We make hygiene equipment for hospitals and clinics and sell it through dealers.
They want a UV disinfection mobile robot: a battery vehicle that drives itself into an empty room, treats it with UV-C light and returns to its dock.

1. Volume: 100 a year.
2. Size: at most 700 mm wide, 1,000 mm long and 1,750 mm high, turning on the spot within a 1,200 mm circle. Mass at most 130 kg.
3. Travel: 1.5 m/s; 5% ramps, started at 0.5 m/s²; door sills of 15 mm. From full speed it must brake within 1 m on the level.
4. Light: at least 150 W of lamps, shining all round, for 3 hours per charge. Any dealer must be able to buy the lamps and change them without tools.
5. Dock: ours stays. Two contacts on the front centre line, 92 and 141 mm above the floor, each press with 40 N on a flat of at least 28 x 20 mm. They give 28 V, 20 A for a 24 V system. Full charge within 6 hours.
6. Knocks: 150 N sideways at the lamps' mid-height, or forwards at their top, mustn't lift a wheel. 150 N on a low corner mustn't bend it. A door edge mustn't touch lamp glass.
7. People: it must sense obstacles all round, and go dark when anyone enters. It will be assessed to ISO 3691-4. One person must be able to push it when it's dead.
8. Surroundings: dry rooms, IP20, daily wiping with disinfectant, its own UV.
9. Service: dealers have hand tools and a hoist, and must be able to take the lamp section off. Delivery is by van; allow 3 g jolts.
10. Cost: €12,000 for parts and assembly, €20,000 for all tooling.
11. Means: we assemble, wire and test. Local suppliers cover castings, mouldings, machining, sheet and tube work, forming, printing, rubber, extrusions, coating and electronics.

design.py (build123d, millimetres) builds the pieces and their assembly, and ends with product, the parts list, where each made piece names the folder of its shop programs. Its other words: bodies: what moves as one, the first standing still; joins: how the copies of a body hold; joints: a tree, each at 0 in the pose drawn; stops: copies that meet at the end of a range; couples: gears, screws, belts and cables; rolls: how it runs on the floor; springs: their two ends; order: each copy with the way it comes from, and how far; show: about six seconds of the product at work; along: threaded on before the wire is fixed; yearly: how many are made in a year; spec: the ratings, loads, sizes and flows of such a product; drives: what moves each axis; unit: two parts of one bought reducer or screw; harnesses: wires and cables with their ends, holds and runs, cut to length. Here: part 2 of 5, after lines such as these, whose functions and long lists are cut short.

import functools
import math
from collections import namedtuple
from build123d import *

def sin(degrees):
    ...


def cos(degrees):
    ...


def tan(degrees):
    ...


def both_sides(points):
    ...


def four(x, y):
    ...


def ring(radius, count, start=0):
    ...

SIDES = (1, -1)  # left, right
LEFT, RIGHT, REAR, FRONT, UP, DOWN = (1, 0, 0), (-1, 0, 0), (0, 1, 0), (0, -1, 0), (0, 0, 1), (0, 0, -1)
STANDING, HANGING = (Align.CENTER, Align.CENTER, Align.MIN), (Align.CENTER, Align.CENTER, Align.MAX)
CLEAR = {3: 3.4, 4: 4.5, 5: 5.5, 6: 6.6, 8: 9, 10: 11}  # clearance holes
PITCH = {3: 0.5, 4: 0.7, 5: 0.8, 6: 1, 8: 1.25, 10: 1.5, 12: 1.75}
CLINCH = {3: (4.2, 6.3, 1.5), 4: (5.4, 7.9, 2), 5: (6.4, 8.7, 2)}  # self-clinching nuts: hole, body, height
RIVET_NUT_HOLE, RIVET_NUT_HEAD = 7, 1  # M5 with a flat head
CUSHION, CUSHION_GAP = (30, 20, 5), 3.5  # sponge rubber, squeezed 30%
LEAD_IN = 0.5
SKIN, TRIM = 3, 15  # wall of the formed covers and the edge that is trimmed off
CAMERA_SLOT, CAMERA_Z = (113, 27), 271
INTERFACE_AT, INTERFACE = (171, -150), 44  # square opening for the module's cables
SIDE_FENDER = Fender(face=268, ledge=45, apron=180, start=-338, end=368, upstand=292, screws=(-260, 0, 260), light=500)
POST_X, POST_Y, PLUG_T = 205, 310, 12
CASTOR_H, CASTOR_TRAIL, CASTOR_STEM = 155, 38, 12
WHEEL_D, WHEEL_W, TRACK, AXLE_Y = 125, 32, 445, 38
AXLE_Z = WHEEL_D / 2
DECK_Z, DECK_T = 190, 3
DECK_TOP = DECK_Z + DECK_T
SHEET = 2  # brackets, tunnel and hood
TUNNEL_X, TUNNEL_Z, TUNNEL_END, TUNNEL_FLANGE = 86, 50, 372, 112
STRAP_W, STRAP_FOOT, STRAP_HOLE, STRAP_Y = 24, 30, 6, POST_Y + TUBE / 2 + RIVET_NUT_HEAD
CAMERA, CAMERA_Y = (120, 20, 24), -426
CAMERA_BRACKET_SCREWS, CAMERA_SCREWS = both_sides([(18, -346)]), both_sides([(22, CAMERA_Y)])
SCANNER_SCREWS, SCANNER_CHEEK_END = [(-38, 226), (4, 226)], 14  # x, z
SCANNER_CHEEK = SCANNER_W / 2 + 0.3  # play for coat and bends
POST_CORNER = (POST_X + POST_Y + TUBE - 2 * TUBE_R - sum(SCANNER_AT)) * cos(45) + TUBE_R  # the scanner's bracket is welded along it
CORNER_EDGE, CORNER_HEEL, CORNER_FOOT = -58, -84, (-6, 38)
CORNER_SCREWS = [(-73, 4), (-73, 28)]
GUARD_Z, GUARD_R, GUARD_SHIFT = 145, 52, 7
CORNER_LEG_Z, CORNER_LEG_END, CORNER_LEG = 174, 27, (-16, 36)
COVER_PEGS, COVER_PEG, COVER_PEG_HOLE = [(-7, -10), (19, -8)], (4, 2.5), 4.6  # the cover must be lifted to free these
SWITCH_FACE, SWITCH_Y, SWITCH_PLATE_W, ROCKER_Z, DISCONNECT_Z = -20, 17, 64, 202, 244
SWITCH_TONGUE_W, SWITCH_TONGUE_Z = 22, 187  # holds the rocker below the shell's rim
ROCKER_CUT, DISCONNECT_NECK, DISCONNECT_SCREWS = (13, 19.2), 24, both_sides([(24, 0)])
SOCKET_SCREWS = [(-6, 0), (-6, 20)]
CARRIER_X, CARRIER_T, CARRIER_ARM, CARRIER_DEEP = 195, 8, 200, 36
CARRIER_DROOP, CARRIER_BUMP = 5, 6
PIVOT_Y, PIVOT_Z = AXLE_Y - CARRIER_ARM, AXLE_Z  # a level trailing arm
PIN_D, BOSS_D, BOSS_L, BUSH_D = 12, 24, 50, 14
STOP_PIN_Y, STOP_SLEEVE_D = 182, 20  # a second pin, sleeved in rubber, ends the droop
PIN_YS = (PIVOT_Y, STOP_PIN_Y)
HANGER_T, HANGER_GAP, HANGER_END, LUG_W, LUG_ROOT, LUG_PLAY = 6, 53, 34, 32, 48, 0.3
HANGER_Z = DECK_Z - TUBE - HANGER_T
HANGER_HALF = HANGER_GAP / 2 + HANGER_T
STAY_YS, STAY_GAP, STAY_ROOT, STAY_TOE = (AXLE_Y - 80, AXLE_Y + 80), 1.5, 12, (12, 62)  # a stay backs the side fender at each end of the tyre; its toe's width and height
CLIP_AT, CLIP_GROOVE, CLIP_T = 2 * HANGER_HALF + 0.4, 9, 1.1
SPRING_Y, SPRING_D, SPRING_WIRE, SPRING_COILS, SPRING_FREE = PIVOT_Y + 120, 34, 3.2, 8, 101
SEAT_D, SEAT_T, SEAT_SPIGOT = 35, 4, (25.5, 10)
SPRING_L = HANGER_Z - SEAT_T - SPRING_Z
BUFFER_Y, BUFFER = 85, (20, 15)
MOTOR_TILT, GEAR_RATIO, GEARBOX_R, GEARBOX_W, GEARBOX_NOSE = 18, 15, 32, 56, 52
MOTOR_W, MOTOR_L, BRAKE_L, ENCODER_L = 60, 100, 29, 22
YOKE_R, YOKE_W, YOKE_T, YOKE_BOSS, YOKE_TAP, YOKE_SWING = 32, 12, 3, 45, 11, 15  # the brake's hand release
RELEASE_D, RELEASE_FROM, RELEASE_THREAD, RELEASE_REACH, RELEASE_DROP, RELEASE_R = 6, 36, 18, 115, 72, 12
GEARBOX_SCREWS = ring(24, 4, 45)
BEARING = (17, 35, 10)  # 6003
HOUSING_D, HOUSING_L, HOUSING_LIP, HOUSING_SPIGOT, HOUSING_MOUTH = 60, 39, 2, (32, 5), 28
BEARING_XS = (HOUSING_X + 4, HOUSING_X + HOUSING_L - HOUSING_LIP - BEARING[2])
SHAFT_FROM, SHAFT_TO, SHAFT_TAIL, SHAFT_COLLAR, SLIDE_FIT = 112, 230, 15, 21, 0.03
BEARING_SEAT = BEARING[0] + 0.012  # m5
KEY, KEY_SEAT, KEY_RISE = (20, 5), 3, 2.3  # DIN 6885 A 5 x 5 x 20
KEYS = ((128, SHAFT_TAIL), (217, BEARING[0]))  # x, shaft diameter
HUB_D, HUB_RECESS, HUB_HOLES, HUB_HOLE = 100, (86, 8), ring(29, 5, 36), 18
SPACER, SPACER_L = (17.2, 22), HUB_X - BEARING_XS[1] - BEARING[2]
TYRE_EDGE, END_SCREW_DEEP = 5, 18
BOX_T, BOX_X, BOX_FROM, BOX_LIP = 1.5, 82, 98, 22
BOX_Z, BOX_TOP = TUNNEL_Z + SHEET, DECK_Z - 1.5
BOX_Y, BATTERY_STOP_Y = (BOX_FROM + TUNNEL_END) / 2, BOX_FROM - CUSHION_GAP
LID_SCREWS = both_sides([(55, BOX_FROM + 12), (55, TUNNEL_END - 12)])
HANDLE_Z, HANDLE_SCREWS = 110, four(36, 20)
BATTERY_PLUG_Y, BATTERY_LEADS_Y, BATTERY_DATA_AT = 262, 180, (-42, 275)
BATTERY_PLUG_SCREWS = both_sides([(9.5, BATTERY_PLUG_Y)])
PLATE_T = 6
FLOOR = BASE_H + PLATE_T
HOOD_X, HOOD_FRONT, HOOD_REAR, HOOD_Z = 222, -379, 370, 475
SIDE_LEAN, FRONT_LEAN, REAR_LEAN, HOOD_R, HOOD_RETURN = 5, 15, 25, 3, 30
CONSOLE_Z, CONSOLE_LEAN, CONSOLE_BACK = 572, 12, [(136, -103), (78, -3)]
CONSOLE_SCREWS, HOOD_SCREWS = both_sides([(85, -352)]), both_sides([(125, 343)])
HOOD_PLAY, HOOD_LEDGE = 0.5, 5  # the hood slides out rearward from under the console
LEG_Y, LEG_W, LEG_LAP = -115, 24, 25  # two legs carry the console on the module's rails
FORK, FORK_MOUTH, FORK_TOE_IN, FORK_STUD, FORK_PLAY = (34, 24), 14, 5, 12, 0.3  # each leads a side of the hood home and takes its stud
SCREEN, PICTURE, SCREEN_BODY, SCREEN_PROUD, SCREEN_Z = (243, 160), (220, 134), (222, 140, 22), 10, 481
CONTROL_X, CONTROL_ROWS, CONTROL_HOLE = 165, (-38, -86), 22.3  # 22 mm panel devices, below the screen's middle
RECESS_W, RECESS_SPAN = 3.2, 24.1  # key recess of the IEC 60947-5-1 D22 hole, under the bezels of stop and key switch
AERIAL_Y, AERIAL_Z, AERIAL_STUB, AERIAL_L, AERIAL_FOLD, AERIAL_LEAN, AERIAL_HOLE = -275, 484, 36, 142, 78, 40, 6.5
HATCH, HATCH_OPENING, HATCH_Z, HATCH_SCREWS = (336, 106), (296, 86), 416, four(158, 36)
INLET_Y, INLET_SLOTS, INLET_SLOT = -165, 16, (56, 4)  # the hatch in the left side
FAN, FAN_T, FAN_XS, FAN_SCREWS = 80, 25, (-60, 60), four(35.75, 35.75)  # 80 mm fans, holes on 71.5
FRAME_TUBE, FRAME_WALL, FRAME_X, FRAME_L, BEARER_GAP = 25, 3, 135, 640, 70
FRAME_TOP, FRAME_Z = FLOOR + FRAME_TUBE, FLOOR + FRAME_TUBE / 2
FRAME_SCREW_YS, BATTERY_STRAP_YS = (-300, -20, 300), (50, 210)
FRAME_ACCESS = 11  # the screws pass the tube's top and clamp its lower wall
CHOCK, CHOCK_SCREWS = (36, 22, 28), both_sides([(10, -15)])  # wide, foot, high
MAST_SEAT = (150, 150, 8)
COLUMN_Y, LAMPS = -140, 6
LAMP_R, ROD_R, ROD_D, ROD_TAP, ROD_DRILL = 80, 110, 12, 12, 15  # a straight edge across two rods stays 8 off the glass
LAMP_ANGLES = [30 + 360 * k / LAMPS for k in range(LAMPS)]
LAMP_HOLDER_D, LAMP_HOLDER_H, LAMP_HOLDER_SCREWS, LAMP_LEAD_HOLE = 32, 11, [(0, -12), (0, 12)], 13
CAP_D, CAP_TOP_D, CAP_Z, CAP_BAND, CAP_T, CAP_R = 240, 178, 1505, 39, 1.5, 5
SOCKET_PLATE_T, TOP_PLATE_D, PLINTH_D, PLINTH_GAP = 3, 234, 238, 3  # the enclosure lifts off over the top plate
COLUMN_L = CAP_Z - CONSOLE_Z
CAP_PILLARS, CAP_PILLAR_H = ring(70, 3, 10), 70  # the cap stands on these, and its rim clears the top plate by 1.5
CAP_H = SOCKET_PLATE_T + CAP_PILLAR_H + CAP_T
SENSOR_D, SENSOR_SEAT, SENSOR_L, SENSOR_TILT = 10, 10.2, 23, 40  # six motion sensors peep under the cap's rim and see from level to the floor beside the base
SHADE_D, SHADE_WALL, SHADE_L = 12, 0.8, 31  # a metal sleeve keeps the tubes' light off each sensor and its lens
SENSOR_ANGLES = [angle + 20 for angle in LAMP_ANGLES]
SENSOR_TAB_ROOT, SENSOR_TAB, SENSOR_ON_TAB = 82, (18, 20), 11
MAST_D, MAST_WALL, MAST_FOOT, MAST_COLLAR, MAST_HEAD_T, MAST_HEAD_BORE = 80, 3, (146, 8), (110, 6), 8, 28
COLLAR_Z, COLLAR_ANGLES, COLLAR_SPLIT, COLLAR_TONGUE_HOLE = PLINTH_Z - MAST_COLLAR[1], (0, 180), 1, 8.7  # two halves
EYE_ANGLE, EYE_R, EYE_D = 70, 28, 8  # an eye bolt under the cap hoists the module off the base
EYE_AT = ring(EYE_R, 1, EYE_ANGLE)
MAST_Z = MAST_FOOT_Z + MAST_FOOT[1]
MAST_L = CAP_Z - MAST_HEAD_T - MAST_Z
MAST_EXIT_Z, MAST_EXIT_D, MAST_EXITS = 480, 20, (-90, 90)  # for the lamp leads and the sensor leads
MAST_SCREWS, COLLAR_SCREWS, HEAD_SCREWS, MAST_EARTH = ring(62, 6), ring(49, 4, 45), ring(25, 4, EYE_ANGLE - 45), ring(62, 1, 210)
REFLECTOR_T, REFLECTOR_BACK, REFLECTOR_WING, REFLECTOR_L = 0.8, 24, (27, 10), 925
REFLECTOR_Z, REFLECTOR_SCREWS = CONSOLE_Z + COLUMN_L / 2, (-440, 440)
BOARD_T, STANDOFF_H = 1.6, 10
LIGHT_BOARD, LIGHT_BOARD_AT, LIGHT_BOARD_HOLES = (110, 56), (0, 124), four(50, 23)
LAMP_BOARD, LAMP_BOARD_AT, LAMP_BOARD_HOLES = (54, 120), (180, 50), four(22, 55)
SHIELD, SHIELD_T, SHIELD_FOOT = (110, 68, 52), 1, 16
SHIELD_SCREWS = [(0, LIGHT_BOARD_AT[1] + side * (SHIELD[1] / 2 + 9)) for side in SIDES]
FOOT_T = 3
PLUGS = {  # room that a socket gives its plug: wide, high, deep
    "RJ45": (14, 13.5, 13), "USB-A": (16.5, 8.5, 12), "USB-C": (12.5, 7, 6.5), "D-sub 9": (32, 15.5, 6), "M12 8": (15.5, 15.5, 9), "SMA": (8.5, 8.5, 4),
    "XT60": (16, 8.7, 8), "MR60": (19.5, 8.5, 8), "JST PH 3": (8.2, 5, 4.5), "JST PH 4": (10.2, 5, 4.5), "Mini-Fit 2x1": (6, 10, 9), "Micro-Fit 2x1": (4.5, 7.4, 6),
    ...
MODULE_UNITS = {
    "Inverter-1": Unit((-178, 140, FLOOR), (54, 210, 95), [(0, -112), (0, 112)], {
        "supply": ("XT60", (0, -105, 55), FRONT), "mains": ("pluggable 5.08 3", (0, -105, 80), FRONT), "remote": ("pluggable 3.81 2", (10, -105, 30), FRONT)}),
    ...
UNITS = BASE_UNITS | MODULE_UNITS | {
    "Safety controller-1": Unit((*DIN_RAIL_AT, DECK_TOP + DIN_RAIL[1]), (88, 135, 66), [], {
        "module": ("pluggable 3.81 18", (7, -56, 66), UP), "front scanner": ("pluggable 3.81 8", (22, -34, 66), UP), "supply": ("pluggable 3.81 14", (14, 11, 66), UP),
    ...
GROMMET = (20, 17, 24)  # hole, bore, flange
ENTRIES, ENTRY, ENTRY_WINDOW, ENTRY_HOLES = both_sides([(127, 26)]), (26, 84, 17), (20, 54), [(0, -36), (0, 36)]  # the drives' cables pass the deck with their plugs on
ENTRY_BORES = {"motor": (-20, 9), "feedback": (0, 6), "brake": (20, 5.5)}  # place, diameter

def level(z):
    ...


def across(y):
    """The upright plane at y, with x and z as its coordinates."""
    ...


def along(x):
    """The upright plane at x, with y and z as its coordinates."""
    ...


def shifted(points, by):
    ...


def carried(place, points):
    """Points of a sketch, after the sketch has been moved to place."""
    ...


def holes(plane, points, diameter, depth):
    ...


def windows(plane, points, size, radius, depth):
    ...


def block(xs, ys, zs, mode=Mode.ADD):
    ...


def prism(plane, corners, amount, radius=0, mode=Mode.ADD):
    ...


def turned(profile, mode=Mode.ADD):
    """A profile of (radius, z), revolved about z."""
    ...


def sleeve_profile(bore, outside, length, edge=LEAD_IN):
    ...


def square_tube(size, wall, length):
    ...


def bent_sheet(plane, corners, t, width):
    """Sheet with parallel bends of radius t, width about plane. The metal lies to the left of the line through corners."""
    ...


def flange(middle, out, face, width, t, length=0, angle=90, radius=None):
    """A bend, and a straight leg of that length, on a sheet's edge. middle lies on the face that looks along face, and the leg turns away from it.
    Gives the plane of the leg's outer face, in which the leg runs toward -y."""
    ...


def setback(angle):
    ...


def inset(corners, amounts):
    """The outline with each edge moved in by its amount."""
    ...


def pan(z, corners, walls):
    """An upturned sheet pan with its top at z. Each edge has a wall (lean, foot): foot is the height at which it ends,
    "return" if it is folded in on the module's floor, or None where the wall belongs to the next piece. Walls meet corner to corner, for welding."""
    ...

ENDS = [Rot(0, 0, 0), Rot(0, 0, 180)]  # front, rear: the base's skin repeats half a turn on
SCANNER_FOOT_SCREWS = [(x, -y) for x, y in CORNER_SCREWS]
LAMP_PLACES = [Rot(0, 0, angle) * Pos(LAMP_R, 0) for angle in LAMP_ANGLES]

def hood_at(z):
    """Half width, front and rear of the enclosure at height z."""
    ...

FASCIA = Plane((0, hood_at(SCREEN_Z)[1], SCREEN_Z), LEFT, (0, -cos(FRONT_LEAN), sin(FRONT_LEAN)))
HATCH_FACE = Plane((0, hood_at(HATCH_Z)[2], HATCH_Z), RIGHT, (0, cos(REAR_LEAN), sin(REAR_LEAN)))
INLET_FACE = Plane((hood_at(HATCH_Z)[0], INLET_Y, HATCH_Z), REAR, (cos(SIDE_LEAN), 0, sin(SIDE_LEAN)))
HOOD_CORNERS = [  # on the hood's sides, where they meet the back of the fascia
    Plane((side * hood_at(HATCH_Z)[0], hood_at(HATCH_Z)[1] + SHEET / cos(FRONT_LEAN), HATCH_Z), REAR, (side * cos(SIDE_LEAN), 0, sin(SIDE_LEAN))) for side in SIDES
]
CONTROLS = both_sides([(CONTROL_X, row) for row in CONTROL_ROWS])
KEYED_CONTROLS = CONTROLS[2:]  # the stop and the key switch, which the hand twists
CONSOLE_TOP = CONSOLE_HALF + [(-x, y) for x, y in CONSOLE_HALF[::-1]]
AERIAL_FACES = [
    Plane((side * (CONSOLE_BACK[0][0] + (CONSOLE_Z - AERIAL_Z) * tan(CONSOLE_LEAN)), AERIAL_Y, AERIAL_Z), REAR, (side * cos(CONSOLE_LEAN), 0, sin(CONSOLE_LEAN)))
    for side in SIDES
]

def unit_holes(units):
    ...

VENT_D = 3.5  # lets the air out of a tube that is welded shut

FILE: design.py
def make_radio_shield():
    length, width, height = SHIELD
    half = [(width / 2 - SHIELD_T, height - SHIELD_T), (width / 2 - SHIELD_T, 0), (width / 2 + SHIELD_FOOT, 0)]
    with BuildPart() as shield:
        bent_sheet(along(0), [(-y, z) for y, z in half[::-1]] + half, SHIELD_T, length)
        holes(Plane.XY, [(x, y - LIGHT_BOARD_AT[1]) for x, y in SHIELD_SCREWS], CLEAR[4], SHIELD_T)
        with BuildSketch(level(height)):
            with GridLocations(10, 10, 10, 5):
                Circle(2.5)
        extrude(amount=-SHIELD_T, mode=Mode.SUBTRACT)
    return shield.part


def make_camera_bracket():
    y, seat = CAMERA_BRACKET_SCREWS[0][1], CAMERA_Z - CAMERA[2] / 2 - SHEET
    with BuildPart() as bracket:
        bent_sheet(along(0), [(CAMERA_Y - 8, seat), (y - 18, seat), (y - 18, DECK_TOP), (y + 10, DECK_TOP)], SHEET, 60)
        holes(level(DECK_TOP), CAMERA_BRACKET_SCREWS, CLEAR[5], SHEET)
        holes(level(seat), CAMERA_SCREWS, CLEAR[3], SHEET)
    return bracket.part


def make_scanner_bracket():
    back, half, low, high = POST_CORNER, SCANNER_CHEEK - SHEET, 210, 262
    near, far = CORNER_FOOT
    heel = DECK_TOP + 2 * SHEET
    with BuildPart() as bracket:
        prism(along(back), [(-far, heel), (-near, heel), (-near, low), (half, low), (half, high), (-half, high), (-half, low), (-far, low)], SHEET)
        flange((back + SHEET, -(near + far) / 2, heel), DOWN, LEFT, far - near, SHEET, back - SHEET - CORNER_HEEL)
        for side in SIDES:
            flange((back, side * half, (low + high) / 2), (0, side, 0), RIGHT, high - low, SHEET)
            with BuildSketch(across(side * (SCANNER_CHEEK + SHEET / 2))) as cheek:
                Polygon((back + 2 * SHEET, low), (SCANNER_CHEEK_END, low), (SCANNER_CHEEK_END, 238), (back + 12, high), (back + 2 * SHEET, high), align=None)
                fillet(cheek.vertices().group_by(Axis.X)[-1], 10)
                with Locations(*SCANNER_SCREWS):
                    Circle(CLEAR[6] / 2, mode=Mode.SUBTRACT)  # wide, to level the scanner
            extrude(amount=SHEET / 2, both=True)
        holes(level(DECK_TOP), SCANNER_FOOT_SCREWS, CLEAR[5], SHEET)
    return bracket.part


def corner_crank(side, z, end):
    """A strip from under the deck's corner down to a leg whose underside is at z."""
    near, far = CORNER_FOOT
    web = CORNER_EDGE - DECK_T
    bent_sheet(across(side * (near + far) / 2), [(CORNER_HEEL, DECK_Z - DECK_T), (web, DECK_Z - DECK_T), (web, z), (end, z)], DECK_T, far - near)
    holes(level(DECK_Z), [(x, side * y) for x, y in CORNER_SCREWS], CLINCH[5][0], DECK_T)


def make_scanner_guard():
    with BuildPart() as guard:
        corner_crank(-1, GUARD_Z, 0)
        with Locations((GUARD_SHIFT, 0, GUARD_Z)):
            Cylinder(GUARD_R, DECK_T, align=STANDING)
    return guard.part


def make_corner_bracket():
    near, far = CORNER_LEG
    with BuildPart() as bracket:
        corner_crank(1, CORNER_LEG_Z - DECK_T, -15)
        prism(level(CORNER_LEG_Z), [(-25, near), (CORNER_LEG_END, near), (CORNER_LEG_END, far), (-25, far)], -DECK_T, 5)
        holes(level(CORNER_LEG_Z), SOCKET_SCREWS, 3, DECK_T)
        holes(level(CORNER_LEG_Z), COVER_PEGS, COVER_PEG_HOLE, DECK_T)
    return bracket.part


def make_switch_bracket():
    """An upright plate on two feet, with a tongue that hangs down between them."""
    near, far = CORNER_FOOT
    face, back, middle, root = along(SWITCH_FACE), SWITCH_FACE - 32, (near + far) / 2, DECK_TOP + 3 * DECK_T
    tongue = (SWITCH_Y - SWITCH_TONGUE_W / 2, SWITCH_Y + SWITCH_TONGUE_W / 2)
    with BuildPart() as bracket:
        bent_sheet(across(SWITCH_Y), [(back, DECK_TOP), (SWITCH_FACE, DECK_TOP), (SWITCH_FACE, DISCONNECT_Z)], DECK_T, SWITCH_PLATE_W)
        block((CORNER_HEEL, back), (near, far), (DECK_TOP, DECK_TOP + DECK_T))
        block((CORNER_HEEL, SWITCH_FACE), (middle - 2, middle + 2), (DECK_TOP, root), Mode.SUBTRACT)
        block((SWITCH_FACE - 16, SWITCH_FACE), (tongue[0] - DECK_T, tongue[1] + DECK_T), (DECK_TOP, root), Mode.SUBTRACT)
        block((SWITCH_FACE - DECK_T, SWITCH_FACE), tongue, (SWITCH_TONGUE_Z, root))
        with BuildSketch(face):
            with Locations((SWITCH_Y, DISCONNECT_Z)):
                Circle(SWITCH_PLATE_W / 2)
        extrude(amount=-DECK_T)
        holes(level(DECK_TOP), CORNER_SCREWS, CLEAR[5], DECK_T)
        holes(face, [(SWITCH_Y, DISCONNECT_Z)], DISCONNECT_NECK + 0.5, DECK_T)
        holes(face, shifted(DISCONNECT_SCREWS, (SWITCH_Y, DISCONNECT_Z)), CLEAR[4], DECK_T)
        windows(face, [(SWITCH_Y, ROCKER_Z)], ROCKER_CUT, 0.3, DECK_T)
    return bracket.part


def make_battery_box():
    top = BOX_TOP - BOX_T
    with BuildPart() as box:
        corners = [(BOX_FROM + BOX_LIP, top), (BOX_FROM, top), (BOX_FROM, BOX_Z), (TUNNEL_END, BOX_Z), (TUNNEL_END, top), (TUNNEL_END - BOX_LIP, top)]
        bent_sheet(along(0), corners, BOX_T, 2 * (BOX_X - 2 * BOX_T))
        holes(level(top), LID_SCREWS, CLINCH[4][0], BOX_T)
        holes(across(TUNNEL_END), shifted(HANDLE_SCREWS, (0, HANDLE_Z)), CLINCH[4][0], BOX_T)
    return box.part


def make_battery_lid():
    with BuildPart() as lid:
        bent_sheet(across(BOX_Y), [(BOX_X, BOX_Z + 2), (BOX_X, BOX_TOP), (-BOX_X, BOX_TOP), (-BOX_X, BOX_Z + 2)], BOX_T, TUNNEL_END - BOX_FROM - 1)
        top = level(BOX_TOP)
        holes(top, LID_SCREWS, CLEAR[4], BOX_T)
        holes(top, BATTERY_PLUG_SCREWS, CLINCH[3][0], BOX_T)
        holes(top, [(0, BATTERY_LEADS_Y)], GROMMET[0], BOX_T)
        windows(top, [BATTERY_DATA_AT], (38, 22), 5, BOX_T)
    return lid.part


# Drive units


def make_drive_hanger():
    """A strip under the rail, notched to locate its four lugs for welding."""
    front, rear = PIVOT_Y - HANGER_END, STOP_PIN_Y + HANGER_END
    with BuildPart() as hanger:
        prism(level(HANGER_Z), [(-HANGER_HALF, front), (HANGER_HALF, front), (HANGER_HALF, rear), (-HANGER_HALF, rear)], HANGER_T, 4)
        with Locations(level(HANGER_Z)), Locations(*both_sides([(HANGER_HALF, y) for y in PIN_YS])):
            Box(2 * HANGER_T, LUG_ROOT + LUG_PLAY, HANGER_T, align=STANDING, mode=Mode.SUBTRACT)
        holes(level(HANGER_Z), [(0, BUFFER_Y)], 6, HANGER_T)
    return hanger.part


def make_hanger_lug():
    top = HANGER_Z + HANGER_T - PIVOT_Z
    edge = [(LUG_W / 2, 0), (LUG_ROOT / 2, top - 40), (LUG_ROOT / 2, top)]
    with BuildPart() as lug:
        with BuildSketch():
            Polygon(*edge, *[(-x, y) for x, y in edge[::-1]], align=None)
            Circle(LUG_W / 2)
            Circle(PIN_D / 2, mode=Mode.SUBTRACT)
        extrude(amount=HANGER_T / 2, both=True)
    return lug.part


def make_fender_stay():
    """Drawn in the robot's front view. Its notch sits on the hanger's edge."""
    edge, back, top, (toe, low) = CARRIER_X + HANGER_HALF, SIDE_FENDER.face - SKIN - STAY_GAP, HANGER_Z + HANGER_T, STAY_TOE
    root = edge - STAY_ROOT
    with BuildPart() as stay:
        with BuildSketch() as outline:
            Polygon((back - toe, low), (back, low), (back, top), (edge, top), (edge, HANGER_Z), (root, HANGER_Z), (root, HANGER_Z - STAY_ROOT), align=None)
            fillet(outline.vertices().filter_by(lambda v: v.X > edge), 4)
        extrude(amount=HANGER_T / 2, both=True)
    return stay.part


def make_drive_carrier():
    """Drawn in the robot's side view. Its tail rises to the buffer and drops on the stop pin's sleeve."""
    top = PIVOT_Z + (HANGER_Z - BUFFER[1] - PIVOT_Z) * cos(CARRIER_BUMP) - (BUFFER_Y + BUFFER[0] / 2 - PIVOT_Y) * sin(CARRIER_BUMP)
    heel = PIVOT_Z + (STOP_PIN_Y - PIVOT_Y) * sin(CARRIER_DROOP) + STOP_SLEEVE_D / 2
    nose, tip, low, high = PIVOT_Y - CARRIER_DEEP / 2, STOP_PIN_Y + 10, PIVOT_Z - CARRIER_DEEP / 2, PIVOT_Z + CARRIER_DEEP / 2
    axle = Pos(AXLE_Y, AXLE_Z) * Rot(0, 0, -MOTOR_TILT)
    with BuildPart() as carrier:
        with BuildSketch() as outline:
            Polygon((nose, low), (AXLE_Y, low), (tip - 30, heel), (tip, heel), (tip, top), (BUFFER_Y - BUFFER[0], top), (AXLE_Y - 45, high), (nose, high), align=None)
            fillet(outline.vertices().filter_by(lambda v: v.X > PIVOT_Y), 3)
            fillet(outline.vertices().group_by(Axis.X)[0], 15)
        extrude(amount=CARRIER_T / 2, both=True)
        with Locations(axle):
            Cylinder(GEARBOX_R + 1, CARRIER_T)
        holes(Plane.XY, [(AXLE_Y, AXLE_Z)], HOUSING_SPIGOT[0] + 0.3, CARRIER_T)
        holes(Plane.XY, carried(axle, GEARBOX_SCREWS), CLEAR[5], CARRIER_T)
        holes(Plane.XY, [(PIVOT_Y, PIVOT_Z)], BOSS_D + 0.3, CARRIER_T)
    return carrier.part


def make_pivot_boss():
    with BuildPart() as boss:
        turned(sleeve_profile(BUSH_D, BOSS_D, BOSS_L))
    return boss.part


PIN_HEAD, PIN_L, PIN_PLAY, CLIP_SLOT = (18, 3), CLIP_AT + 5, 0.04, 1.3


def make_pivot_pin():
    radius, head = (PIN_D - PIN_PLAY) / 2, PIN_HEAD[0] / 2
    with BuildPart() as pin:
        turned([(0, -PIN_HEAD[1]), (head, -PIN_HEAD[1]), (head, 0), (radius, 0), (radius, CLIP_AT), (CLIP_GROOVE / 2, CLIP_AT), (CLIP_GROOVE / 2, CLIP_AT + CLIP_SLOT),
                (radius, CLIP_AT + CLIP_SLOT), (radius, PIN_L - 1), (radius - LEAD_IN, PIN_L), (0, PIN_L)])  # groove for a DIN 6799 clip
    return pin.part


def seat_profile():
    radius, top = SEAT_SPIGOT[0] / 2, SEAT_T + SEAT_SPIGOT[1]
    return [(radius - 2, top), (radius, top - 5), (radius, SEAT_T), (SEAT_D / 2, SEAT_T), (SEAT_D / 2, 0)]


def make_spring_seat():
    with BuildPart() as seat:
        turned([(0, 0), *seat_profile()[::-1], (0, SEAT_T + SEAT_SPIGOT[1])])
    return seat.part


def make_drive_spring():
    with BuildPart() as spring:
        Cylinder(SPRING_D / 2, SPRING_L, align=STANDING)
        Hole(SPRING_D / 2 - SPRING_WIRE)
    return spring.part


def make_bearing_housing():
    outside, bore, spigot, mouth = HOUSING_D / 2, BEARING[1] / 2, HOUSING_SPIGOT[0] / 2, HOUSING_MOUTH / 2
    top, floor = HOUSING_L + HOUSING_SPIGOT[1], HOUSING_L - HOUSING_LIP
    with BuildPart() as housing:
        turned([(bore + LEAD_IN, 0), (outside - LEAD_IN, 0), (outside, LEAD_IN), (outside, HOUSING_L - LEAD_IN), (outside - LEAD_IN, HOUSING_L), (spigot, HOUSING_L),
                (spigot, top - LEAD_IN), (spigot - LEAD_IN, top), (mouth, top), (mouth, floor), (bore, floor), (bore, LEAD_IN)])
        holes(Plane.XY, GEARBOX_SCREWS, CLEAR[5], HOUSING_L)
    return housing.part


def shaft_profiles():
    """Each end of the wheel shaft, from its tip to the collar, as (radius, distance from the robot's middle)."""
    tail, seat, nose, collar = (SHAFT_TAIL - SLIDE_FIT) / 2, BEARING_SEAT / 2, (BEARING[0] - SLIDE_FIT) / 2, SHAFT_COLLAR / 2
    inner, outer = BEARING_XS
    return ([(tail - LEAD_IN, SHAFT_FROM), (tail, SHAFT_FROM + LEAD_IN), (tail, inner - 1), (seat, inner), (seat, inner + BEARING[2]), (collar, inner + BEARING[2])],
            [(nose - LEAD_IN, SHAFT_TO), (nose, SHAFT_TO - LEAD_IN), (nose, outer + BEARING[2] + 1), (seat, outer + BEARING[2]), (seat, outer), (collar, outer)])


def make_wheel_shaft():
    inboard, outboard = shaft_profiles()
    with BuildPart() as shaft:
        turned([(0, SHAFT_FROM), *inboard, *outboard[::-1], (0, SHAFT_TO)])
        for x, diameter in KEYS:
            with BuildSketch(along(diameter / 2 - KEY_SEAT)):
                with Locations((0, x)):
                    SlotOverall(*KEY, rotation=90)
            extrude(amount=KEY_SEAT, mode=Mode.SUBTRACT)
        holes(level(SHAFT_TO), [(0, 0)], 6, END_SCREW_DEEP)
        holes(level(SHAFT_TO), [(0, 0)], 6 - PITCH[6], END_SCREW_DEEP + 3)
    return shaft.part


def make_wheel_spacer():
    with BuildPart() as spacer:
        turned(sleeve_profile(*SPACER, SPACER_L, 0.3))
    return spacer.part


def make_wheel_hub():
    floor, bore, rim = WHEEL_W - HUB_RECESS[1], BEARING[0] / 2, HUB_RECESS[0] / 2
    with BuildPart() as hub:
        turned([(bore + LEAD_IN, 0), (HUB_D / 2, 0), (HUB_D / 2, WHEEL_W), (rim + LEAD_IN, WHEEL_W), (rim, WHEEL_W - LEAD_IN), (rim, floor), (bore, floor), (bore, LEAD_IN)])
        block((0, bore + KEY_RISE), (-KEY[1] / 2, KEY[1] / 2), (0, WHEEL_W), Mode.SUBTRACT)
        holes(Plane.XY, HUB_HOLES, HUB_HOLE, WHEEL_W)
    return hub.part


def make_drive_tyre():
    with BuildPart() as tyre:
        Cylinder(WHEEL_D / 2, WHEEL_W, align=STANDING)
        fillet(tyre.edges().filter_by(GeomType.CIRCLE), TYRE_EDGE)
        Hole(HUB_D / 2)
    return tyre.part


def make_release_rod():
    """Screws into the brake's yoke and ends just under the side fender, where a finger pushes it rearward to free the wheel."""
    with BuildPart() as rod:
        with BuildLine(Plane.YZ):
            FilletPolyline((0, RELEASE_FROM), (0, RELEASE_REACH), (RELEASE_DROP, RELEASE_REACH), radius=RELEASE_R)
        with BuildSketch(level(RELEASE_FROM)):
            Circle(RELEASE_D / 2)
        sweep()
    return rod.part


# Lamp module

FRAME_SCREWS = both_sides([(FRAME_X, y) for y in FRAME_SCREW_YS])
LAMP_BATTERY = UNITS["Lamp battery-1"]
CHOCKS = [Pos(LAMP_BATTERY.at) * end * Pos(0, -LAMP_BATTERY.size[1] / 2 - CUSHION_GAP) for end in ENDS]
EARTH_POINTS = [(-178, -235), (-100, -105), (-190, 280), (-172, -290)]  # for the inverter, the mast, the hood and the console
HOOD_EARTH, CONSOLE_EARTH = [(188, 0)], [(-125, -355)]


def make_adapter_plate():
    with BuildPart() as plate:
        prism(Plane.XY, [(-HOOD_X, HOOD_FRONT), (HOOD_X, HOOD_FRONT), (HOOD_X, HOOD_REAR), (-HOOD_X, HOOD_REAR)], PLATE_T, 4)
        holes(Plane.XY, four(POST_X, POST_Y), CLEAR[10], PLATE_T)
        holes(Plane.XY, FRAME_SCREWS, 5, PLATE_T)
        holes(Plane.XY, unit_holes(MODULE_UNITS) + CONSOLE_SCREWS + HOOD_SCREWS + EARTH_POINTS + [hole for chock in CHOCKS for hole in carried(chock, CHOCK_SCREWS)], 4, PLATE_T)
        holes(Plane.XY, shifted(LAMP_BOARD_HOLES, LAMP_BOARD_AT), 3, PLATE_T)
        windows(Plane.XY, [INTERFACE_AT], (INTERFACE + 2, INTERFACE + 2), 5, PLATE_T)
    return plate.part


def make_module_rail():
    with BuildPart() as rail:
        square_tube(FRAME_TUBE, FRAME_WALL, FRAME_L)
        holes(along(-FRAME_TUBE / 2), [(0, y) for y in FRAME_SCREW_YS], CLEAR[5], 2 * FRAME_WALL)
        holes(along(FRAME_TUBE / 2), [(0, y) for y in FRAME_SCREW_YS], FRAME_ACCESS, 2 * FRAME_WALL)
        holes(along(FRAME_TUBE / 2), [(0, y) for y in BATTERY_STRAP_YS], RIVET_NUT_HOLE, 2 * FRAME_WALL)
        holes(across(0), [(0, LEG_Y)], 4, FRAME_TUBE)  # both walls, so that the two rails are alike
    return rail.part


BEARER_L = 2 * FRAME_X - FRAME_TUBE


def make_mast_bearer():
    with BuildPart() as bearer:
        square_tube(FRAME_TUBE, FRAME_WALL, BEARER_L)
        holes(along(-FRAME_TUBE / 2), [(0, 0)], VENT_D, 2 * FRAME_WALL)
    return bearer.part


def make_mast_seat():
    with BuildPart() as seat:
        with BuildSketch():
            RectangleRounded(*MAST_SEAT[:2], 8)
            Circle(20, mode=Mode.SUBTRACT)
        extrude(amount=MAST_SEAT[2])
        holes(Plane.XY, MAST_SCREWS, 8, MAST_SEAT[2])
    return seat.part


def make_battery_strap():
    (width, _, height), foot = LAMP_BATTERY.size, FRAME_TUBE + RIVET_NUT_HEAD
    half = [(width / 2 + SHEET, height + CUSHION_GAP), (width / 2 + SHEET, foot), (FRAME_X + 10, foot)]
    with BuildPart() as strap:
        bent_sheet(across(0), [(-x, z) for x, z in half[::-1]] + half, SHEET, 30)
        holes(level(foot), both_sides([(FRAME_X, 0)]), STRAP_HOLE, SHEET)
    return strap.part


def make_battery_chock():
    width, foot, height = CHOCK
    with BuildPart() as chock:
        bent_sheet(along(0), [(-foot, 0), (0, 0), (0, height)], DECK_T, width)
        holes(Plane.XY, CHOCK_SCREWS, CLEAR[4], DECK_T)
    return chock.part


def make_hood():
    x, front, rear = hood_at(HOOD_Z)
    land = HOOD_LEDGE - (CONSOLE_Z - HOOD_Z) * tan(CONSOLE_LEAN)  # a ledge reaches under the console's walls
    with BuildPart() as hood:
        pan(HOOD_Z, [(x, front), (x, rear), (-x, rear), (-x, front)], [(SIDE_LEAN, FLOOR + 0.3), (REAR_LEAN, "return"), (SIDE_LEAN, FLOOR + 0.3), (FRONT_LEAN, None)])
        prism(level(HOOD_Z), inset(CONSOLE_TOP, [land] * 5 + [-50]), -SHEET, 4, Mode.SUBTRACT)
        for face in (HATCH_FACE, INLET_FACE):
            windows(face, [(0, 0)], HATCH_OPENING, 4, SHEET)
            holes(face, HATCH_SCREWS, CLINCH[4][0], SHEET)
        holes(HATCH_FACE, HOOD_EARTH, 4, SHEET)
        for corner in HOOD_CORNERS:
            holes(corner, [(FORK_STUD, 0)], 4, SHEET)
        holes(level(FLOOR), HOOD_SCREWS, CLEAR[5], SHEET)
    return hood.part


def make_console():
    low = FLOOR + setback(90 + FRONT_LEAN) * cos(FRONT_LEAN)
    cheek = [(hood_at(z)[0], (z - SCREEN_Z) / cos(FRONT_LEAN)) for z in (low, HOOD_Z)]
    with BuildPart() as console:
        pan(CONSOLE_Z, CONSOLE_TOP, [(CONSOLE_LEAN, HOOD_Z + HOOD_PLAY)] * 5 + [(FRONT_LEAN, "return")])
        prism(FASCIA, cheek + [(-x, y) for x, y in cheek[::-1]], -SHEET)
        holes(level(CONSOLE_Z), [(0, COLUMN_Y)], PLINTH_D + 2 * PLINTH_GAP, SHEET)
        windows(FASCIA, [(0, 0)], (SCREEN_BODY[0] + 0.6, SCREEN_BODY[1] + 0.6), 2, SHEET)
        holes(FASCIA, CONTROLS, CONTROL_HOLE, SHEET)
        windows(FASCIA, [(x, y + CONTROL_HOLE / 2) for x, y in KEYED_CONTROLS], (RECESS_W, 2 * (RECESS_SPAN - CONTROL_HOLE)), 0.3, SHEET)
        holes(level(FLOOR), CONSOLE_SCREWS, CLEAR[5], SHEET)
        holes(level(FLOOR), CONSOLE_EARTH, 4, SHEET)
        for face in AERIAL_FACES:
            holes(face, [(0, 0)], AERIAL_HOLE, SHEET)  # SMA bulkhead
    return console.part


LEG_X = FRAME_X + FRAME_TUBE / 2 + SHEET


def make_console_leg():
    knee = CONSOLE_Z - (LEG_X + SHEET / cos(CONSOLE_LEAN) - CONSOLE_BACK[0][0]) / tan(CONSOLE_LEAN)
    with BuildPart() as leg:
        bent_sheet(across(0), [(LEG_X, FLOOR + 3), (LEG_X, knee), (LEG_X - LEG_LAP * sin(CONSOLE_LEAN), knee + LEG_LAP * cos(CONSOLE_LEAN))], SHEET, LEG_W)
        fillet(leg.edges().group_by(Axis.Z)[0].filter_by(Axis.X), 5)
        holes(along(LEG_X), [(0, FRAME_Z)], CLEAR[5], SHEET)
    return leg.part


def make_hood_fork():
    length, half, mouth = FORK[0], FORK[1] / 2, FORK_MOUTH / 2
    with BuildPart() as fork:
        with BuildSketch() as outline:
            Polygon((-half * tan(FRONT_LEAN), -half), (length, -half), (length, half), (half * tan(FRONT_LEAN), half), align=None)
            SlotCenterPoint((length, 0), (FORK_STUD - 2, 0), CLEAR[4], mode=Mode.SUBTRACT)
            Polygon((length, -mouth), (length, mouth), (length - FORK_MOUTH, 0), align=None, mode=Mode.SUBTRACT)
            fillet(outline.vertices().group_by(Axis.X)[-1], 2)
        extrude(amount=SHEET / 2, both=True)
    return fork.part


def make_service_hatch():
    with BuildPart() as hatch:
        with BuildSketch():
            RectangleRounded(*HATCH, 6)
            for x in FAN_XS:
                for y in range(-32, 33, 8):
                    with Locations((x, y)):
                        SlotOverall(2 * math.sqrt((FAN / 2 - 2) ** 2 - y**2), 5, mode=Mode.SUBTRACT)
        extrude(amount=SHEET)
        holes(Plane.XY, HATCH_SCREWS + [hole for x in FAN_XS for hole in shifted(FAN_SCREWS, (x, 0))], CLEAR[4], SHEET)
    return hatch.part


def make_inlet_hatch():
    with BuildPart() as hatch:
        with BuildSketch():
            RectangleRounded(*HATCH, 6)
            with GridLocations(10, 0, INLET_SLOTS, 1):
                SlotOverall(*INLET_SLOT, rotation=90, mode=Mode.SUBTRACT)
        extrude(amount=SHEET)
        holes(Plane.XY, HATCH_SCREWS, CLEAR[4], SHEET)
    return hatch.part


def radial(angle, radius, z):
    """A plane that faces outward from the column's axis."""
    return Plane((radius * cos(angle), radius * sin(angle), z), (-sin(angle), cos(angle), 0), (cos(angle), sin(angle), 0))

COLLAR_SEATS = [radial(angle, MAST_D / 2, COLLAR_Z + MAST_COLLAR[1] / 2 - MAST_Z) for angle in COLLAR_ANGLES]


def make_mast():
    with BuildPart() as mast:
        Cylinder(MAST_D / 2, MAST_L, align=STANDING)
        Hole(MAST_D / 2 - MAST_WALL)
        for angle in LAMP_ANGLES:
            holes(radial(angle, MAST_D / 2, REFLECTOR_Z - MAST_Z), [(0, z) for z in REFLECTOR_SCREWS], 3, 2 * MAST_WALL)
        for angle in MAST_EXITS:
            holes(radial(angle, MAST_D / 2, MAST_EXIT_Z - MAST_Z), [(0, 0)], MAST_EXIT_D, 3 * MAST_WALL)
        for seat in COLLAR_SEATS:
            holes(seat, [(0, 0)], COLLAR_TONGUE_HOLE, 2 * MAST_WALL)
    return mast.part


def mast_flange(outside, t, bore, screws, hole):
    with BuildPart() as disc:
        Cylinder(outside / 2, t, align=STANDING)
        Hole(bore / 2)
        with Locations(*screws):
            Hole(hole / 2)
    return disc.part


def make_mast_foot():
    with BuildPart() as foot:
        add(mast_flange(*MAST_FOOT, MAST_D - 20, MAST_SCREWS, CLEAR[8]))
        holes(Plane.XY, MAST_EARTH, 4, MAST_FOOT[1])
    return foot.part


def make_mast_collar():
    """Half a ring. Its square tongue sits in a hole of the mast, which sets its height and angle for welding."""
    outside, t = MAST_COLLAR
    with BuildPart() as collar:
        add(mast_flange(outside, t, MAST_D + 0.4, COLLAR_SCREWS, 4))
        split(bisect_by=along(COLLAR_SPLIT / 2))
        block((MAST_D / 2 - MAST_WALL, MAST_D / 2 + t), (-t / 2, t / 2), (0, t))
    return collar.part


def make_mast_head():
    with BuildPart() as head:
        add(mast_flange(MAST_D - 2, MAST_HEAD_T, MAST_HEAD_BORE, HEAD_SCREWS, 5))
        holes(Plane.XY, EYE_AT, EYE_D, MAST_HEAD_T)
    return head.part


def socket_plate(outside, bore):
    """What the plates at the two ends of the tubes share."""
    Cylinder(outside / 2, SOCKET_PLATE_T, align=STANDING)
    Hole(bore / 2)
    holes(Plane.XY, ring(LAMP_R, LAMPS, LAMP_ANGLES[0]), LAMP_LEAD_HOLE, SOCKET_PLATE_T)
    holes(Plane.XY, [hole for place in LAMP_PLACES for hole in carried(place, LAMP_HOLDER_SCREWS)], CLEAR[3], SOCKET_PLATE_T)
    holes(Plane.XY, ring(ROD_R, LAMPS), CLEAR[5], SOCKET_PLATE_T)


def make_plinth_plate():
    with BuildPart() as plate:
        socket_plate(PLINTH_D, MAST_D + 1)
        holes(Plane.XY, COLLAR_SCREWS, CLEAR[4], SOCKET_PLATE_T)
    return plate.part


def sensor_seat(angle):
    """The underside of a sensor's tab on the top plate; z is the line of sight."""
    radius = 2 * SOCKET_PLATE_T
    return radial(angle, SENSOR_TAB_ROOT, radius).location * Rot(SENSOR_TILT, 0, 0) * Pos(0, SENSOR_ON_TAB, radius)


def make_top_plate():
    t, (width, length) = SOCKET_PLATE_T, SENSOR_TAB
    with BuildPart() as plate:
        socket_plate(TOP_PLATE_D, GROMMET[0])
        holes(Plane.XY, HEAD_SCREWS, CLEAR[5], t)
        holes(Plane.XY, EYE_AT, CLEAR[EYE_D], t)
        holes(Plane.XY, CAP_PILLARS, CLEAR[4], t)
        for angle in SENSOR_ANGLES:
            flat = Plane.XY.rotated((0, 0, angle))
            windows(flat, [(SENSOR_TAB_ROOT + 20, 0)], (40, width + t), 1, t)
            windows(flat, [(SENSOR_TAB_ROOT + 20 - t, side * (width + t) / 2) for side in SIDES], (40, t), 1.2, t)  # bend reliefs
            flange(flat.x_dir * SENSOR_TAB_ROOT, flat.x_dir, DOWN, width, t, length, 90 - SENSOR_TILT)
            holes(Plane(sensor_seat(angle)), [(0, 0)], SENSOR_SEAT, t)
    return plate.part


def make_sensor_shade():
    """Its mouth is cut to stand upright, so that every tube lies behind it."""
    with BuildPart() as shade:
        Cylinder(SHADE_D / 2, SHADE_L + SHADE_D, align=STANDING)
        Hole(SHADE_D / 2 - SHADE_WALL)
        split(bisect_by=Plane((0, 0, SHADE_L), z_dir=(0, sin(SENSOR_TILT), cos(SENSOR_TILT))), keep=Keep.BOTTOM)
    return shade.part


def make_guard_rod():
    with BuildPart() as rod:
        Cylinder(ROD_D / 2, COLUMN_L, align=STANDING)
        for z in (0, COLUMN_L):
            holes(level(z), [(0, 0)], 5, ROD_TAP)
            holes(level(z), [(0, 0)], 5 - PITCH[5], ROD_DRILL)
    return rod.part


def make_reflector():
    x, rise = REFLECTOR_WING
    with BuildPart() as reflector:
        bent_sheet(across(0), [(-x, rise), (-REFLECTOR_BACK / 2, 0), (REFLECTOR_BACK / 2, 0), (x, rise)], REFLECTOR_T, REFLECTOR_L)
        holes(Plane.XY, [(0, y) for y in REFLECTOR_SCREWS], CLEAR[3], REFLECTOR_T)
    return reflector.part


def cap_section(wall):
    """Half of the cap's section as a solid, wall further in."""
    radius, top = CAP_D / 2 - wall, CAP_H - wall
    slope = math.degrees(math.atan2(CAP_H - CAP_BAND, (CAP_D - CAP_TOP_D) / 2))
    with BuildSketch(Plane.XZ) as section:
        Polygon((0, 0), (radius, 0), (radius, CAP_BAND - wall * tan(45 - slope / 2)), (CAP_TOP_D / 2 - wall * tan(slope / 2), top), (0, top), align=None)
        fillet(section.vertices().filter_by(lambda v: v.X > 0 and v.Y > 0), CAP_R + CAP_T - wall)
    return section.sketch


def make_cap():
    with BuildPart() as cap:
        revolve(cap_section(0), Axis.Z)
        revolve(cap_section(CAP_T), Axis.Z, mode=Mode.SUBTRACT)
        holes(level(CAP_H), CAP_PILLARS, CLEAR[4], CAP_T)
    return cap.part


BOARD_R, BOARD_HOLE = 2, 3.2


def bare_board(size, screws):
    with BuildPart() as board:
        with BuildSketch():
            RectangleRounded(*size, BOARD_R)
        extrude(amount=BOARD_T)
        holes(Plane.XY, screws, BOARD_HOLE, BOARD_T)
    return board.part


def make_light_board():
    return bare_board(LIGHT_BOARD, LIGHT_BOARD_HOLES)


def make_lamp_board():
    return bare_board(LAMP_BOARD, LAMP_BOARD_HOLES)


# Standard parts

BUTTON_HEADS = {3: (5.7, 1.65, 2), 4: (7.6, 2.2, 2.5), 5: (9.5, 2.75, 3), 6: (10.5, 3.3, 4)}  # ISO 7380: across, high, key
CAP_HEADS = {3: (5.5, 2.5), 5: (8.5, 4), 8: (13, 6), 10: (16, 8)}  # ISO 4762: across, key


def hexagon(plane, across_flats, amount, mode=Mode.ADD):
    with BuildSketch(plane) as outline:
        RegularPolygon(across_flats / 2, 6, major_radius=False)
    extrude(outline.sketch, amount, mode=mode)


def pin(plane, diameter, amount, mode=Mode.ADD):
    with BuildSketch(plane) as outline:
        Circle(diameter / 2)
    extrude(outline.sketch, amount, mode=mode)


def round_piece(profile):
    with BuildPart() as piece:
        turned(profile)
    return piece.part


def make_ring(bore, outside, length):
    return round_piece([(bore / 2, 0), (outside / 2, 0), (outside / 2, length), (bore / 2, length)])


def make_button_screw(d, length):
    head, high, key = BUTTON_HEADS[d]
    with BuildPart() as screw:
        with BuildSketch(Plane.XZ):
            with BuildLine():
                Polyline((0.2 * head, high), (0, high), (0, -length), (0.4 * d, -length), (d / 2, 0.1 * d - length), (d / 2, 0), (head / 2, 0), (head / 2, 0.15 * high))
                RadiusArc((head / 2, 0.15 * high), (0.2 * head, high), -0.55 * head)
            make_face()
        revolve(axis=Axis.Z)
        hexagon(level(high), key, -0.6 * high, Mode.SUBTRACT)
    return screw.part


def make_cap_screw(d, length):
    head, key = CAP_HEADS[d]
    with BuildPart() as screw:
        turned([(0, -length), (0.4 * d, -length), (d / 2, 0.1 * d - length), (d / 2, 0), (head / 2, 0), (head / 2, 0.9 * d), (head / 2 - 0.1 * d, d), (0, d)])
        hexagon(level(d), key, -0.55 * d, Mode.SUBTRACT)
    return screw.part


def make_clinch_nut(d):
    hole, body, height = CLINCH[d]
    return round_piece([(d / 2, -0.9), (hole / 2, -0.9), (hole / 2, 0), (body / 2, 0), (body / 2, height), (d / 2, height)])


def make_rivet_nut():
    """Drawn set: its neck is folded to a collar behind the wall."""
    body = RIVET_NUT_HOLE / 2
    return round_piece([(2.8, RIVET_NUT_HEAD), (2.8, -4.3), (2.5, -4.3), (2.5, -9.8), (body - 0.05, -9.8), (body - 0.05, -4.3), (4.7, -4.3), (4.7, -FRAME_WALL),
                        (body, -FRAME_WALL), (body, 0), (5, 0), (5, RIVET_NUT_HEAD)])


def make_lock_nut():
    with BuildPart() as nut:
        hexagon(Plane.XY, 7, 3.2)
        with Locations((0, 0, 3.2)):
            Cone(3.3, 2.8, 1.8, align=STANDING)
        Hole(2)
    return nut.part


def make_nut(bore, across_flats, height):
    with BuildPart() as nut:
        hexagon(Plane.XY, across_flats, height)
        Hole(bore / 2)
    return nut.part


def make_standoff():
    with BuildPart() as standoff:
        hexagon(Plane.XY, 5.5, STANDOFF_H)
        pin(Plane.XY, 3, -5)
        pin(level(STANDOFF_H), 3, -7, Mode.SUBTRACT)
    return standoff.part


PILLAR_TAP = 10


def make_cap_pillar():
    with BuildPart() as pillar:
        hexagon(Plane.XY, 7, CAP_PILLAR_H)
        for z in (0, CAP_PILLAR_H):
            holes(level(z), [(0, 0)], 4, PILLAR_TAP)
    return pillar.part


EYE_THREAD, EYE_COLLAR, EYE_RING = 13, (20, 6), (20, 36)  # DIN 580 M8


def make_eye_bolt():
    (collar, high), (inner, outer), shank = EYE_COLLAR, EYE_RING, EYE_D / 2
    with BuildPart() as bolt:
        turned([(0, -EYE_THREAD), (shank - 1, -EYE_THREAD), (shank, 1 - EYE_THREAD), (shank, 0), (collar / 2, 0), (collar / 2, high / 2), (2, high), (0, high)])
        with Locations(Pos(0, 0, outer / 2) * Rot(90, 0, 0)):
            Torus((outer + inner) / 4, (outer - inner) / 4)
    return bolt.part


def make_key():
    with BuildPart() as key:
        with BuildSketch():
            SlotOverall(*KEY)
        extrude(amount=KEY[1])
        chamfer(key.edges().filter_by(Plane.XY), 0.3)
    return key.part


def make_pivot_bush():
    outside = (BUSH_D + 0.06) / 2  # sold oversize for an H7 seat
    return round_piece([(PIN_D / 2, -11), (outside - 0.3, -11), (outside, -10.2), (outside, 0), (10, 0), (10, 1), (PIN_D / 2, 1)])


def make_pivot_clip():
    with BuildPart() as clip:
        Cylinder(9.25, CLIP_T, align=STANDING)
        Hole(CLIP_GROOVE / 2)
        prism(Plane.XY, [(0, -3.8), (3, -3.8), (10, -6), (10, 6), (3, 3.8), (0, 3.8)], CLIP_T, mode=Mode.SUBTRACT)
    return clip.part


BUFFER_STUD = HANGER_T - 0.5  # cut down from 18 to clear the rail; the buffer is only pressed


def make_buffer():
    radius, height = BUFFER[0] / 2, BUFFER[1]
    return round_piece([(0, -height), (radius, -height), (radius, 0), (3, 0), (3, BUFFER_STUD), (0, BUFFER_STUD)])


def make_foam(size):
    with BuildPart() as foam:
        Box(*size, align=STANDING)
    return foam.part


def make_grommet():
    hole, bore, rim = (size / 2 for size in GROMMET)
    with BuildPart() as grommet:
        turned([(bore + 1, 2), (bore, 1), (bore, -DECK_T - 5), (hole - 0.8, -DECK_T - 5), (hole + 0.5, -DECK_T), (hole - 0.1, -DECK_T), (hole - 0.1, 0), (rim, 0), (rim - 1, 2)])
        with GridLocations(7, 0, 2, 1):
            Box(1, 2 * rim, 10, align=HANGING, mode=Mode.SUBTRACT)  # frees the locking fingers
    return grommet.part


RUBBER_BORE, RUBBER_RIM, RUBBER_LIP = 15, 25, 2  # rubber grommets for a 20 mm hole


def make_lid_grommet():
    with BuildPart() as grommet:
        pin(Plane.XY, RUBBER_RIM, RUBBER_LIP)
        pin(Plane.XY, GROMMET[0], -BOX_T)
        pin(level(-BOX_T), RUBBER_RIM, -RUBBER_LIP)
        Hole(RUBBER_BORE / 2)
    return grommet.part


def make_mast_grommet():
    """Drawn bent to the mast."""
    inside = MAST_D / 2 - MAST_WALL
    with BuildPart() as grommet:
        with BuildSketch(Plane.XZ), Locations((0, -MAST_D / 2)):
            for radius in (MAST_D / 2 + RUBBER_LIP, inside):
                Circle(radius)
                Circle(radius - RUBBER_LIP, mode=Mode.SUBTRACT)
        extrude(amount=RUBBER_RIM, both=True)
        Cylinder(RUBBER_RIM / 2, RUBBER_RIM, mode=Mode.INTERSECT)
        Cylinder(MAST_EXIT_D / 2, RUBBER_RIM)
        with Locations(Pos(0, 0, -MAST_D / 2) * Rot(90, 0, 0)):
            Cylinder(MAST_D / 2 + RUBBER_LIP, MAST_D, mode=Mode.INTERSECT)
            Cylinder(inside - RUBBER_LIP, MAST_D, mode=Mode.SUBTRACT)
        Hole(RUBBER_BORE / 2)
    return grommet.part


def make_cable_entry():
    """Drawn closed on its cables."""
    with BuildPart() as entry:
        with BuildSketch():
            RectangleRounded(*ENTRY[:2], 4)
        extrude(amount=ENTRY[2])
        for y, bore in ENTRY_BORES.values():
            holes(Plane.XY, [(0, y)], bore, ENTRY[2])
        with Locations(level(ENTRY[2])), Locations(*ENTRY_HOLES):
            CounterBoreHole(CLEAR[4] / 2, 4.5, ENTRY[2] - FOOT_T)
    return entry.part


TIE_MOUNT = (19, 6)


def make_tie_mount():
    with BuildPart() as mount:
        Box(TIE_MOUNT[0], TIE_MOUNT[0], 2, align=STANDING)
        Box(10, 6, TIE_MOUNT[1], align=STANDING)
        block((-3, 3), (-4, 4), (2, 4.5), Mode.SUBTRACT)
    return mount.part


# Castors: the top of the head is the origin, and the wheel trails toward +x

CASTOR_AXLE, CASTOR_HEAD_D, CASTOR_CUP = (CASTOR_TRAIL, AXLE_Z - CASTOR_H), 48, 4
CASTOR_LEG_W, CASTOR_HUB_CAP = 52, 20


def make_castor_head():
    return round_piece([(0, -24), (13, -24), (13, -16), (9, -16), (9, -CASTOR_CUP), (21, -CASTOR_CUP), (21, -1), (20, 0), (CASTOR_STEM / 2, 0), (CASTOR_STEM / 2, 14), (5, 15), (0, 15)])


def make_castor_fork():
    with BuildPart() as fork:
        with BuildSketch(Plane.XZ):
            SlotCenterPoint((CASTOR_TRAIL / 2 + 3, -68), CASTOR_AXLE, CASTOR_LEG_W)
        extrude(amount=CASTOR_HEAD_D / 2 - 0.5, both=True)
        fillet(fork.edges().filter_by(Plane.XZ), 4)
        with BuildSketch(*[across(side * CASTOR_HEAD_D / 2) for side in SIDES]), Locations(CASTOR_AXLE):  # seams of the hub caps
            Circle(CASTOR_HUB_CAP / 2 + 0.6)
            Circle(CASTOR_HUB_CAP / 2, mode=Mode.SUBTRACT)
        extrude(amount=1.3, both=True, mode=Mode.SUBTRACT)
        pin(level(-CASTOR_CUP - 0.1), CASTOR_HEAD_D, -54)
        holes(Plane.XZ, [CASTOR_AXLE], WHEEL_D + 6, WHEEL_W / 2 + 1.2)
        with Locations(Plane.XZ.location * Pos(*CASTOR_AXLE)):
            Cylinder(4, WHEEL_W + 6)
        pin(Plane.XY, 18.1, -16, Mode.SUBTRACT)  # room of the swivel bearing
        pin(level(-15.9), 26.1, -8.2, Mode.SUBTRACT)
    return fork.part


def make_castor_wheel():
    half = WHEEL_W / 2
    side = [(4.05, half + 1), (12, half + 1), (46, half), (48, half - 2), (50, half), (54, half)]  # hub, thread guard, tyre
    with BuildPart() as wheel:
        with BuildSketch(Plane.XZ):
            with BuildLine():
                Polyline(*side[::-1], *[(r, -z) for r, z in side])
                EllipticalCenterArc((side[-1][0], 0), WHEEL_D / 2 - side[-1][0], half, start_angle=-90, arc_size=180)
            make_face()
        revolve(axis=Axis.Z)
    return wheel.part


# Gearmotor: z is the axle, the motor lies along +x and its top is -y

MOTOR_END = GEARBOX_NOSE + MOTOR_L
OUTPUT_D, PILOT_H, ROTOR_SHAFT, ROTOR_D, TERMINAL_BOX = 22, 3.9, 8, 30, (122, 148, 16)
MOTOR_SOCKETS = {"motor": ("MR60", 0), "feedback": ("Micro-Fit 2x5", -20), "brake": ("Micro-Fit 2x4", 20)}  # across the terminal box
MOTOR_SOCKET_Y, YOKE_PIN = -(MOTOR_W + TERMINAL_BOX[2]) / 2, (5, 24)
SEAL_D, SEAL_W, SEAL_LIP = 30, 4, 0.5


def make_gearbox_case():
    half = GEARBOX_W / 2
    with BuildPart() as case:
        Cylinder(GEARBOX_R, GEARBOX_W)
        block((0, GEARBOX_NOSE), (-MOTOR_W / 2, MOTOR_W / 2), (-half, half))
        Cylinder((BEARING[1] - 0.05) / 2, GEARBOX_W + 2 * PILOT_H)
        Cylinder(GEARBOX_R - 3, GEARBOX_W - 26, mode=Mode.SUBTRACT)
        holes(Plane.XY, [(0, 0)], OUTPUT_D + 0.1, GEARBOX_W)
        pin(along(0), 20, GEARBOX_NOSE, Mode.SUBTRACT)
        for side in SIDES:
            pin(level(side * (half - SEAL_W)), SEAL_D, side * 10, Mode.SUBTRACT)
            holes(level(side * half), GEARBOX_SCREWS, 5, 11)
    return case.part


def make_gearbox_seal():
    shaft = OUTPUT_D / 2
    return round_piece([(shaft + 0.4, 0), (SEAL_D / 2, 0), (SEAL_D / 2, SEAL_W), (shaft + 0.4, SEAL_W), (shaft - SEAL_LIP, SEAL_W / 2)])


def make_gearbox_output():
    with BuildPart() as output:
        bore, hub, end = SHAFT_TAIL / 2, OUTPUT_D / 2, GEARBOX_W / 2 + 2
        turned([(bore, -end), (hub, -end), (hub, -14.8), (27, -14.8), (27, -6.3), (17, -4.3), (hub, -7), (hub, 9), (13, 9), (13, 14.8), (hub, 14.8), (hub, end), (bore, end)])
        block((0, bore + KEY_RISE), (-KEY[1] / 2, KEY[1] / 2), (-end, end), Mode.SUBTRACT)
    return output.part


def make_motor_stator():
    near, far, high = TERMINAL_BOX
    with BuildPart() as stator:
        with BuildSketch(along(GEARBOX_NOSE)) as frame:
            Rectangle(MOTOR_W, MOTOR_W)
            chamfer(frame.vertices(), 8)
        extrude(amount=MOTOR_L)
        block((near, far), (-MOTOR_W / 2 - high, 0), (-MOTOR_W / 2, MOTOR_W / 2))
        for kind, z in MOTOR_SOCKETS.values():
            socket(Plane((near, MOTOR_SOCKET_Y, z), UP, RIGHT), kind)
        pin(along(GEARBOX_NOSE), ROTOR_SHAFT + 0.06, MOTOR_L, Mode.SUBTRACT)
        pin(along(GEARBOX_NOSE + 12), ROTOR_D + 1, MOTOR_L - 24, Mode.SUBTRACT)
    return stator.part


def make_motor_rotor():
    with BuildPart() as rotor:
        with Locations(along(17)):
            Cone(4, 6, 10, align=STANDING)  # pinion
        pin(along(27), ROTOR_SHAFT, MOTOR_END + BRAKE_L - 15)
        pin(along(GEARBOX_NOSE + 12.2), ROTOR_D, MOTOR_L - 24.4)
    return rotor.part


def make_motor_brake():
    with BuildPart() as brake:
        pin(along(MOTOR_END), 56, BRAKE_L)
        pin(along(MOTOR_END), ROTOR_SHAFT + 0.4, BRAKE_L, Mode.SUBTRACT)
        for side in SIDES:
            holes(across(side * YOKE_R), [(MOTOR_END + BRAKE_L / 2, 0)], YOKE_PIN[0] + 0.1, YOKE_R - YOKE_PIN[1] + 0.1)
    return brake.part


def make_brake_yoke():
    """Swings about y, and lifts the brake's armature until it latches."""
    with BuildPart() as yoke:
        with BuildSketch(Plane.YZ):
            Circle(YOKE_R + YOKE_T)
            Circle(YOKE_R, mode=Mode.SUBTRACT)
            with Locations((0, -YOKE_W / 2)):
                Rectangle(3 * YOKE_R, 2 * YOKE_R, align=(Align.CENTER, Align.MAX), mode=Mode.SUBTRACT)
            with Locations((0, (YOKE_R + YOKE_BOSS) / 2)):
                Rectangle(YOKE_W, YOKE_BOSS - YOKE_R)
        extrude(amount=YOKE_W / 2, both=True)
        for side in SIDES:
            pin(across(side * YOKE_PIN[1]), YOKE_PIN[0], side * (YOKE_PIN[1] - YOKE_R - 1))
        pin(level(YOKE_BOSS), RELEASE_D, -YOKE_TAP, Mode.SUBTRACT)
    return yoke.part


def make_motor_encoder():
    with BuildPart() as encoder:
        pin(along(MOTOR_END + BRAKE_L), 50, ENCODER_L)
        fillet(encoder.edges().sort_by(Axis.X)[-1], 4)
        pin(along(MOTOR_END + BRAKE_L), ROTOR_SHAFT + 1, 14, Mode.SUBTRACT)
    return encoder.part


# Electrical units


def port_plane(place, way):
    return Plane(place, REAR if way in (LEFT, RIGHT) else LEFT, way)


def socket(plane, kind):
    wide, high, deep = PLUGS[kind]
    if wide == high:
        holes(plane, [(0, 0)], wide, deep)
        pin(plane.offset(-deep), 0.6 * wide, deep - 1)
    else:
        windows(plane, [(0, 0)], (wide, high), 0.2, deep)
        with Locations(plane.offset(-deep)):
            Box(0.7 * wide, 0.25 * high, deep - 1, align=STANDING)  # the contacts


def stud(plane):
    """An M6 terminal stud with its nut, which takes two ring lugs."""
    pin(plane, 6, 10)
    hexagon(plane.offset(2.5), 10, 5)
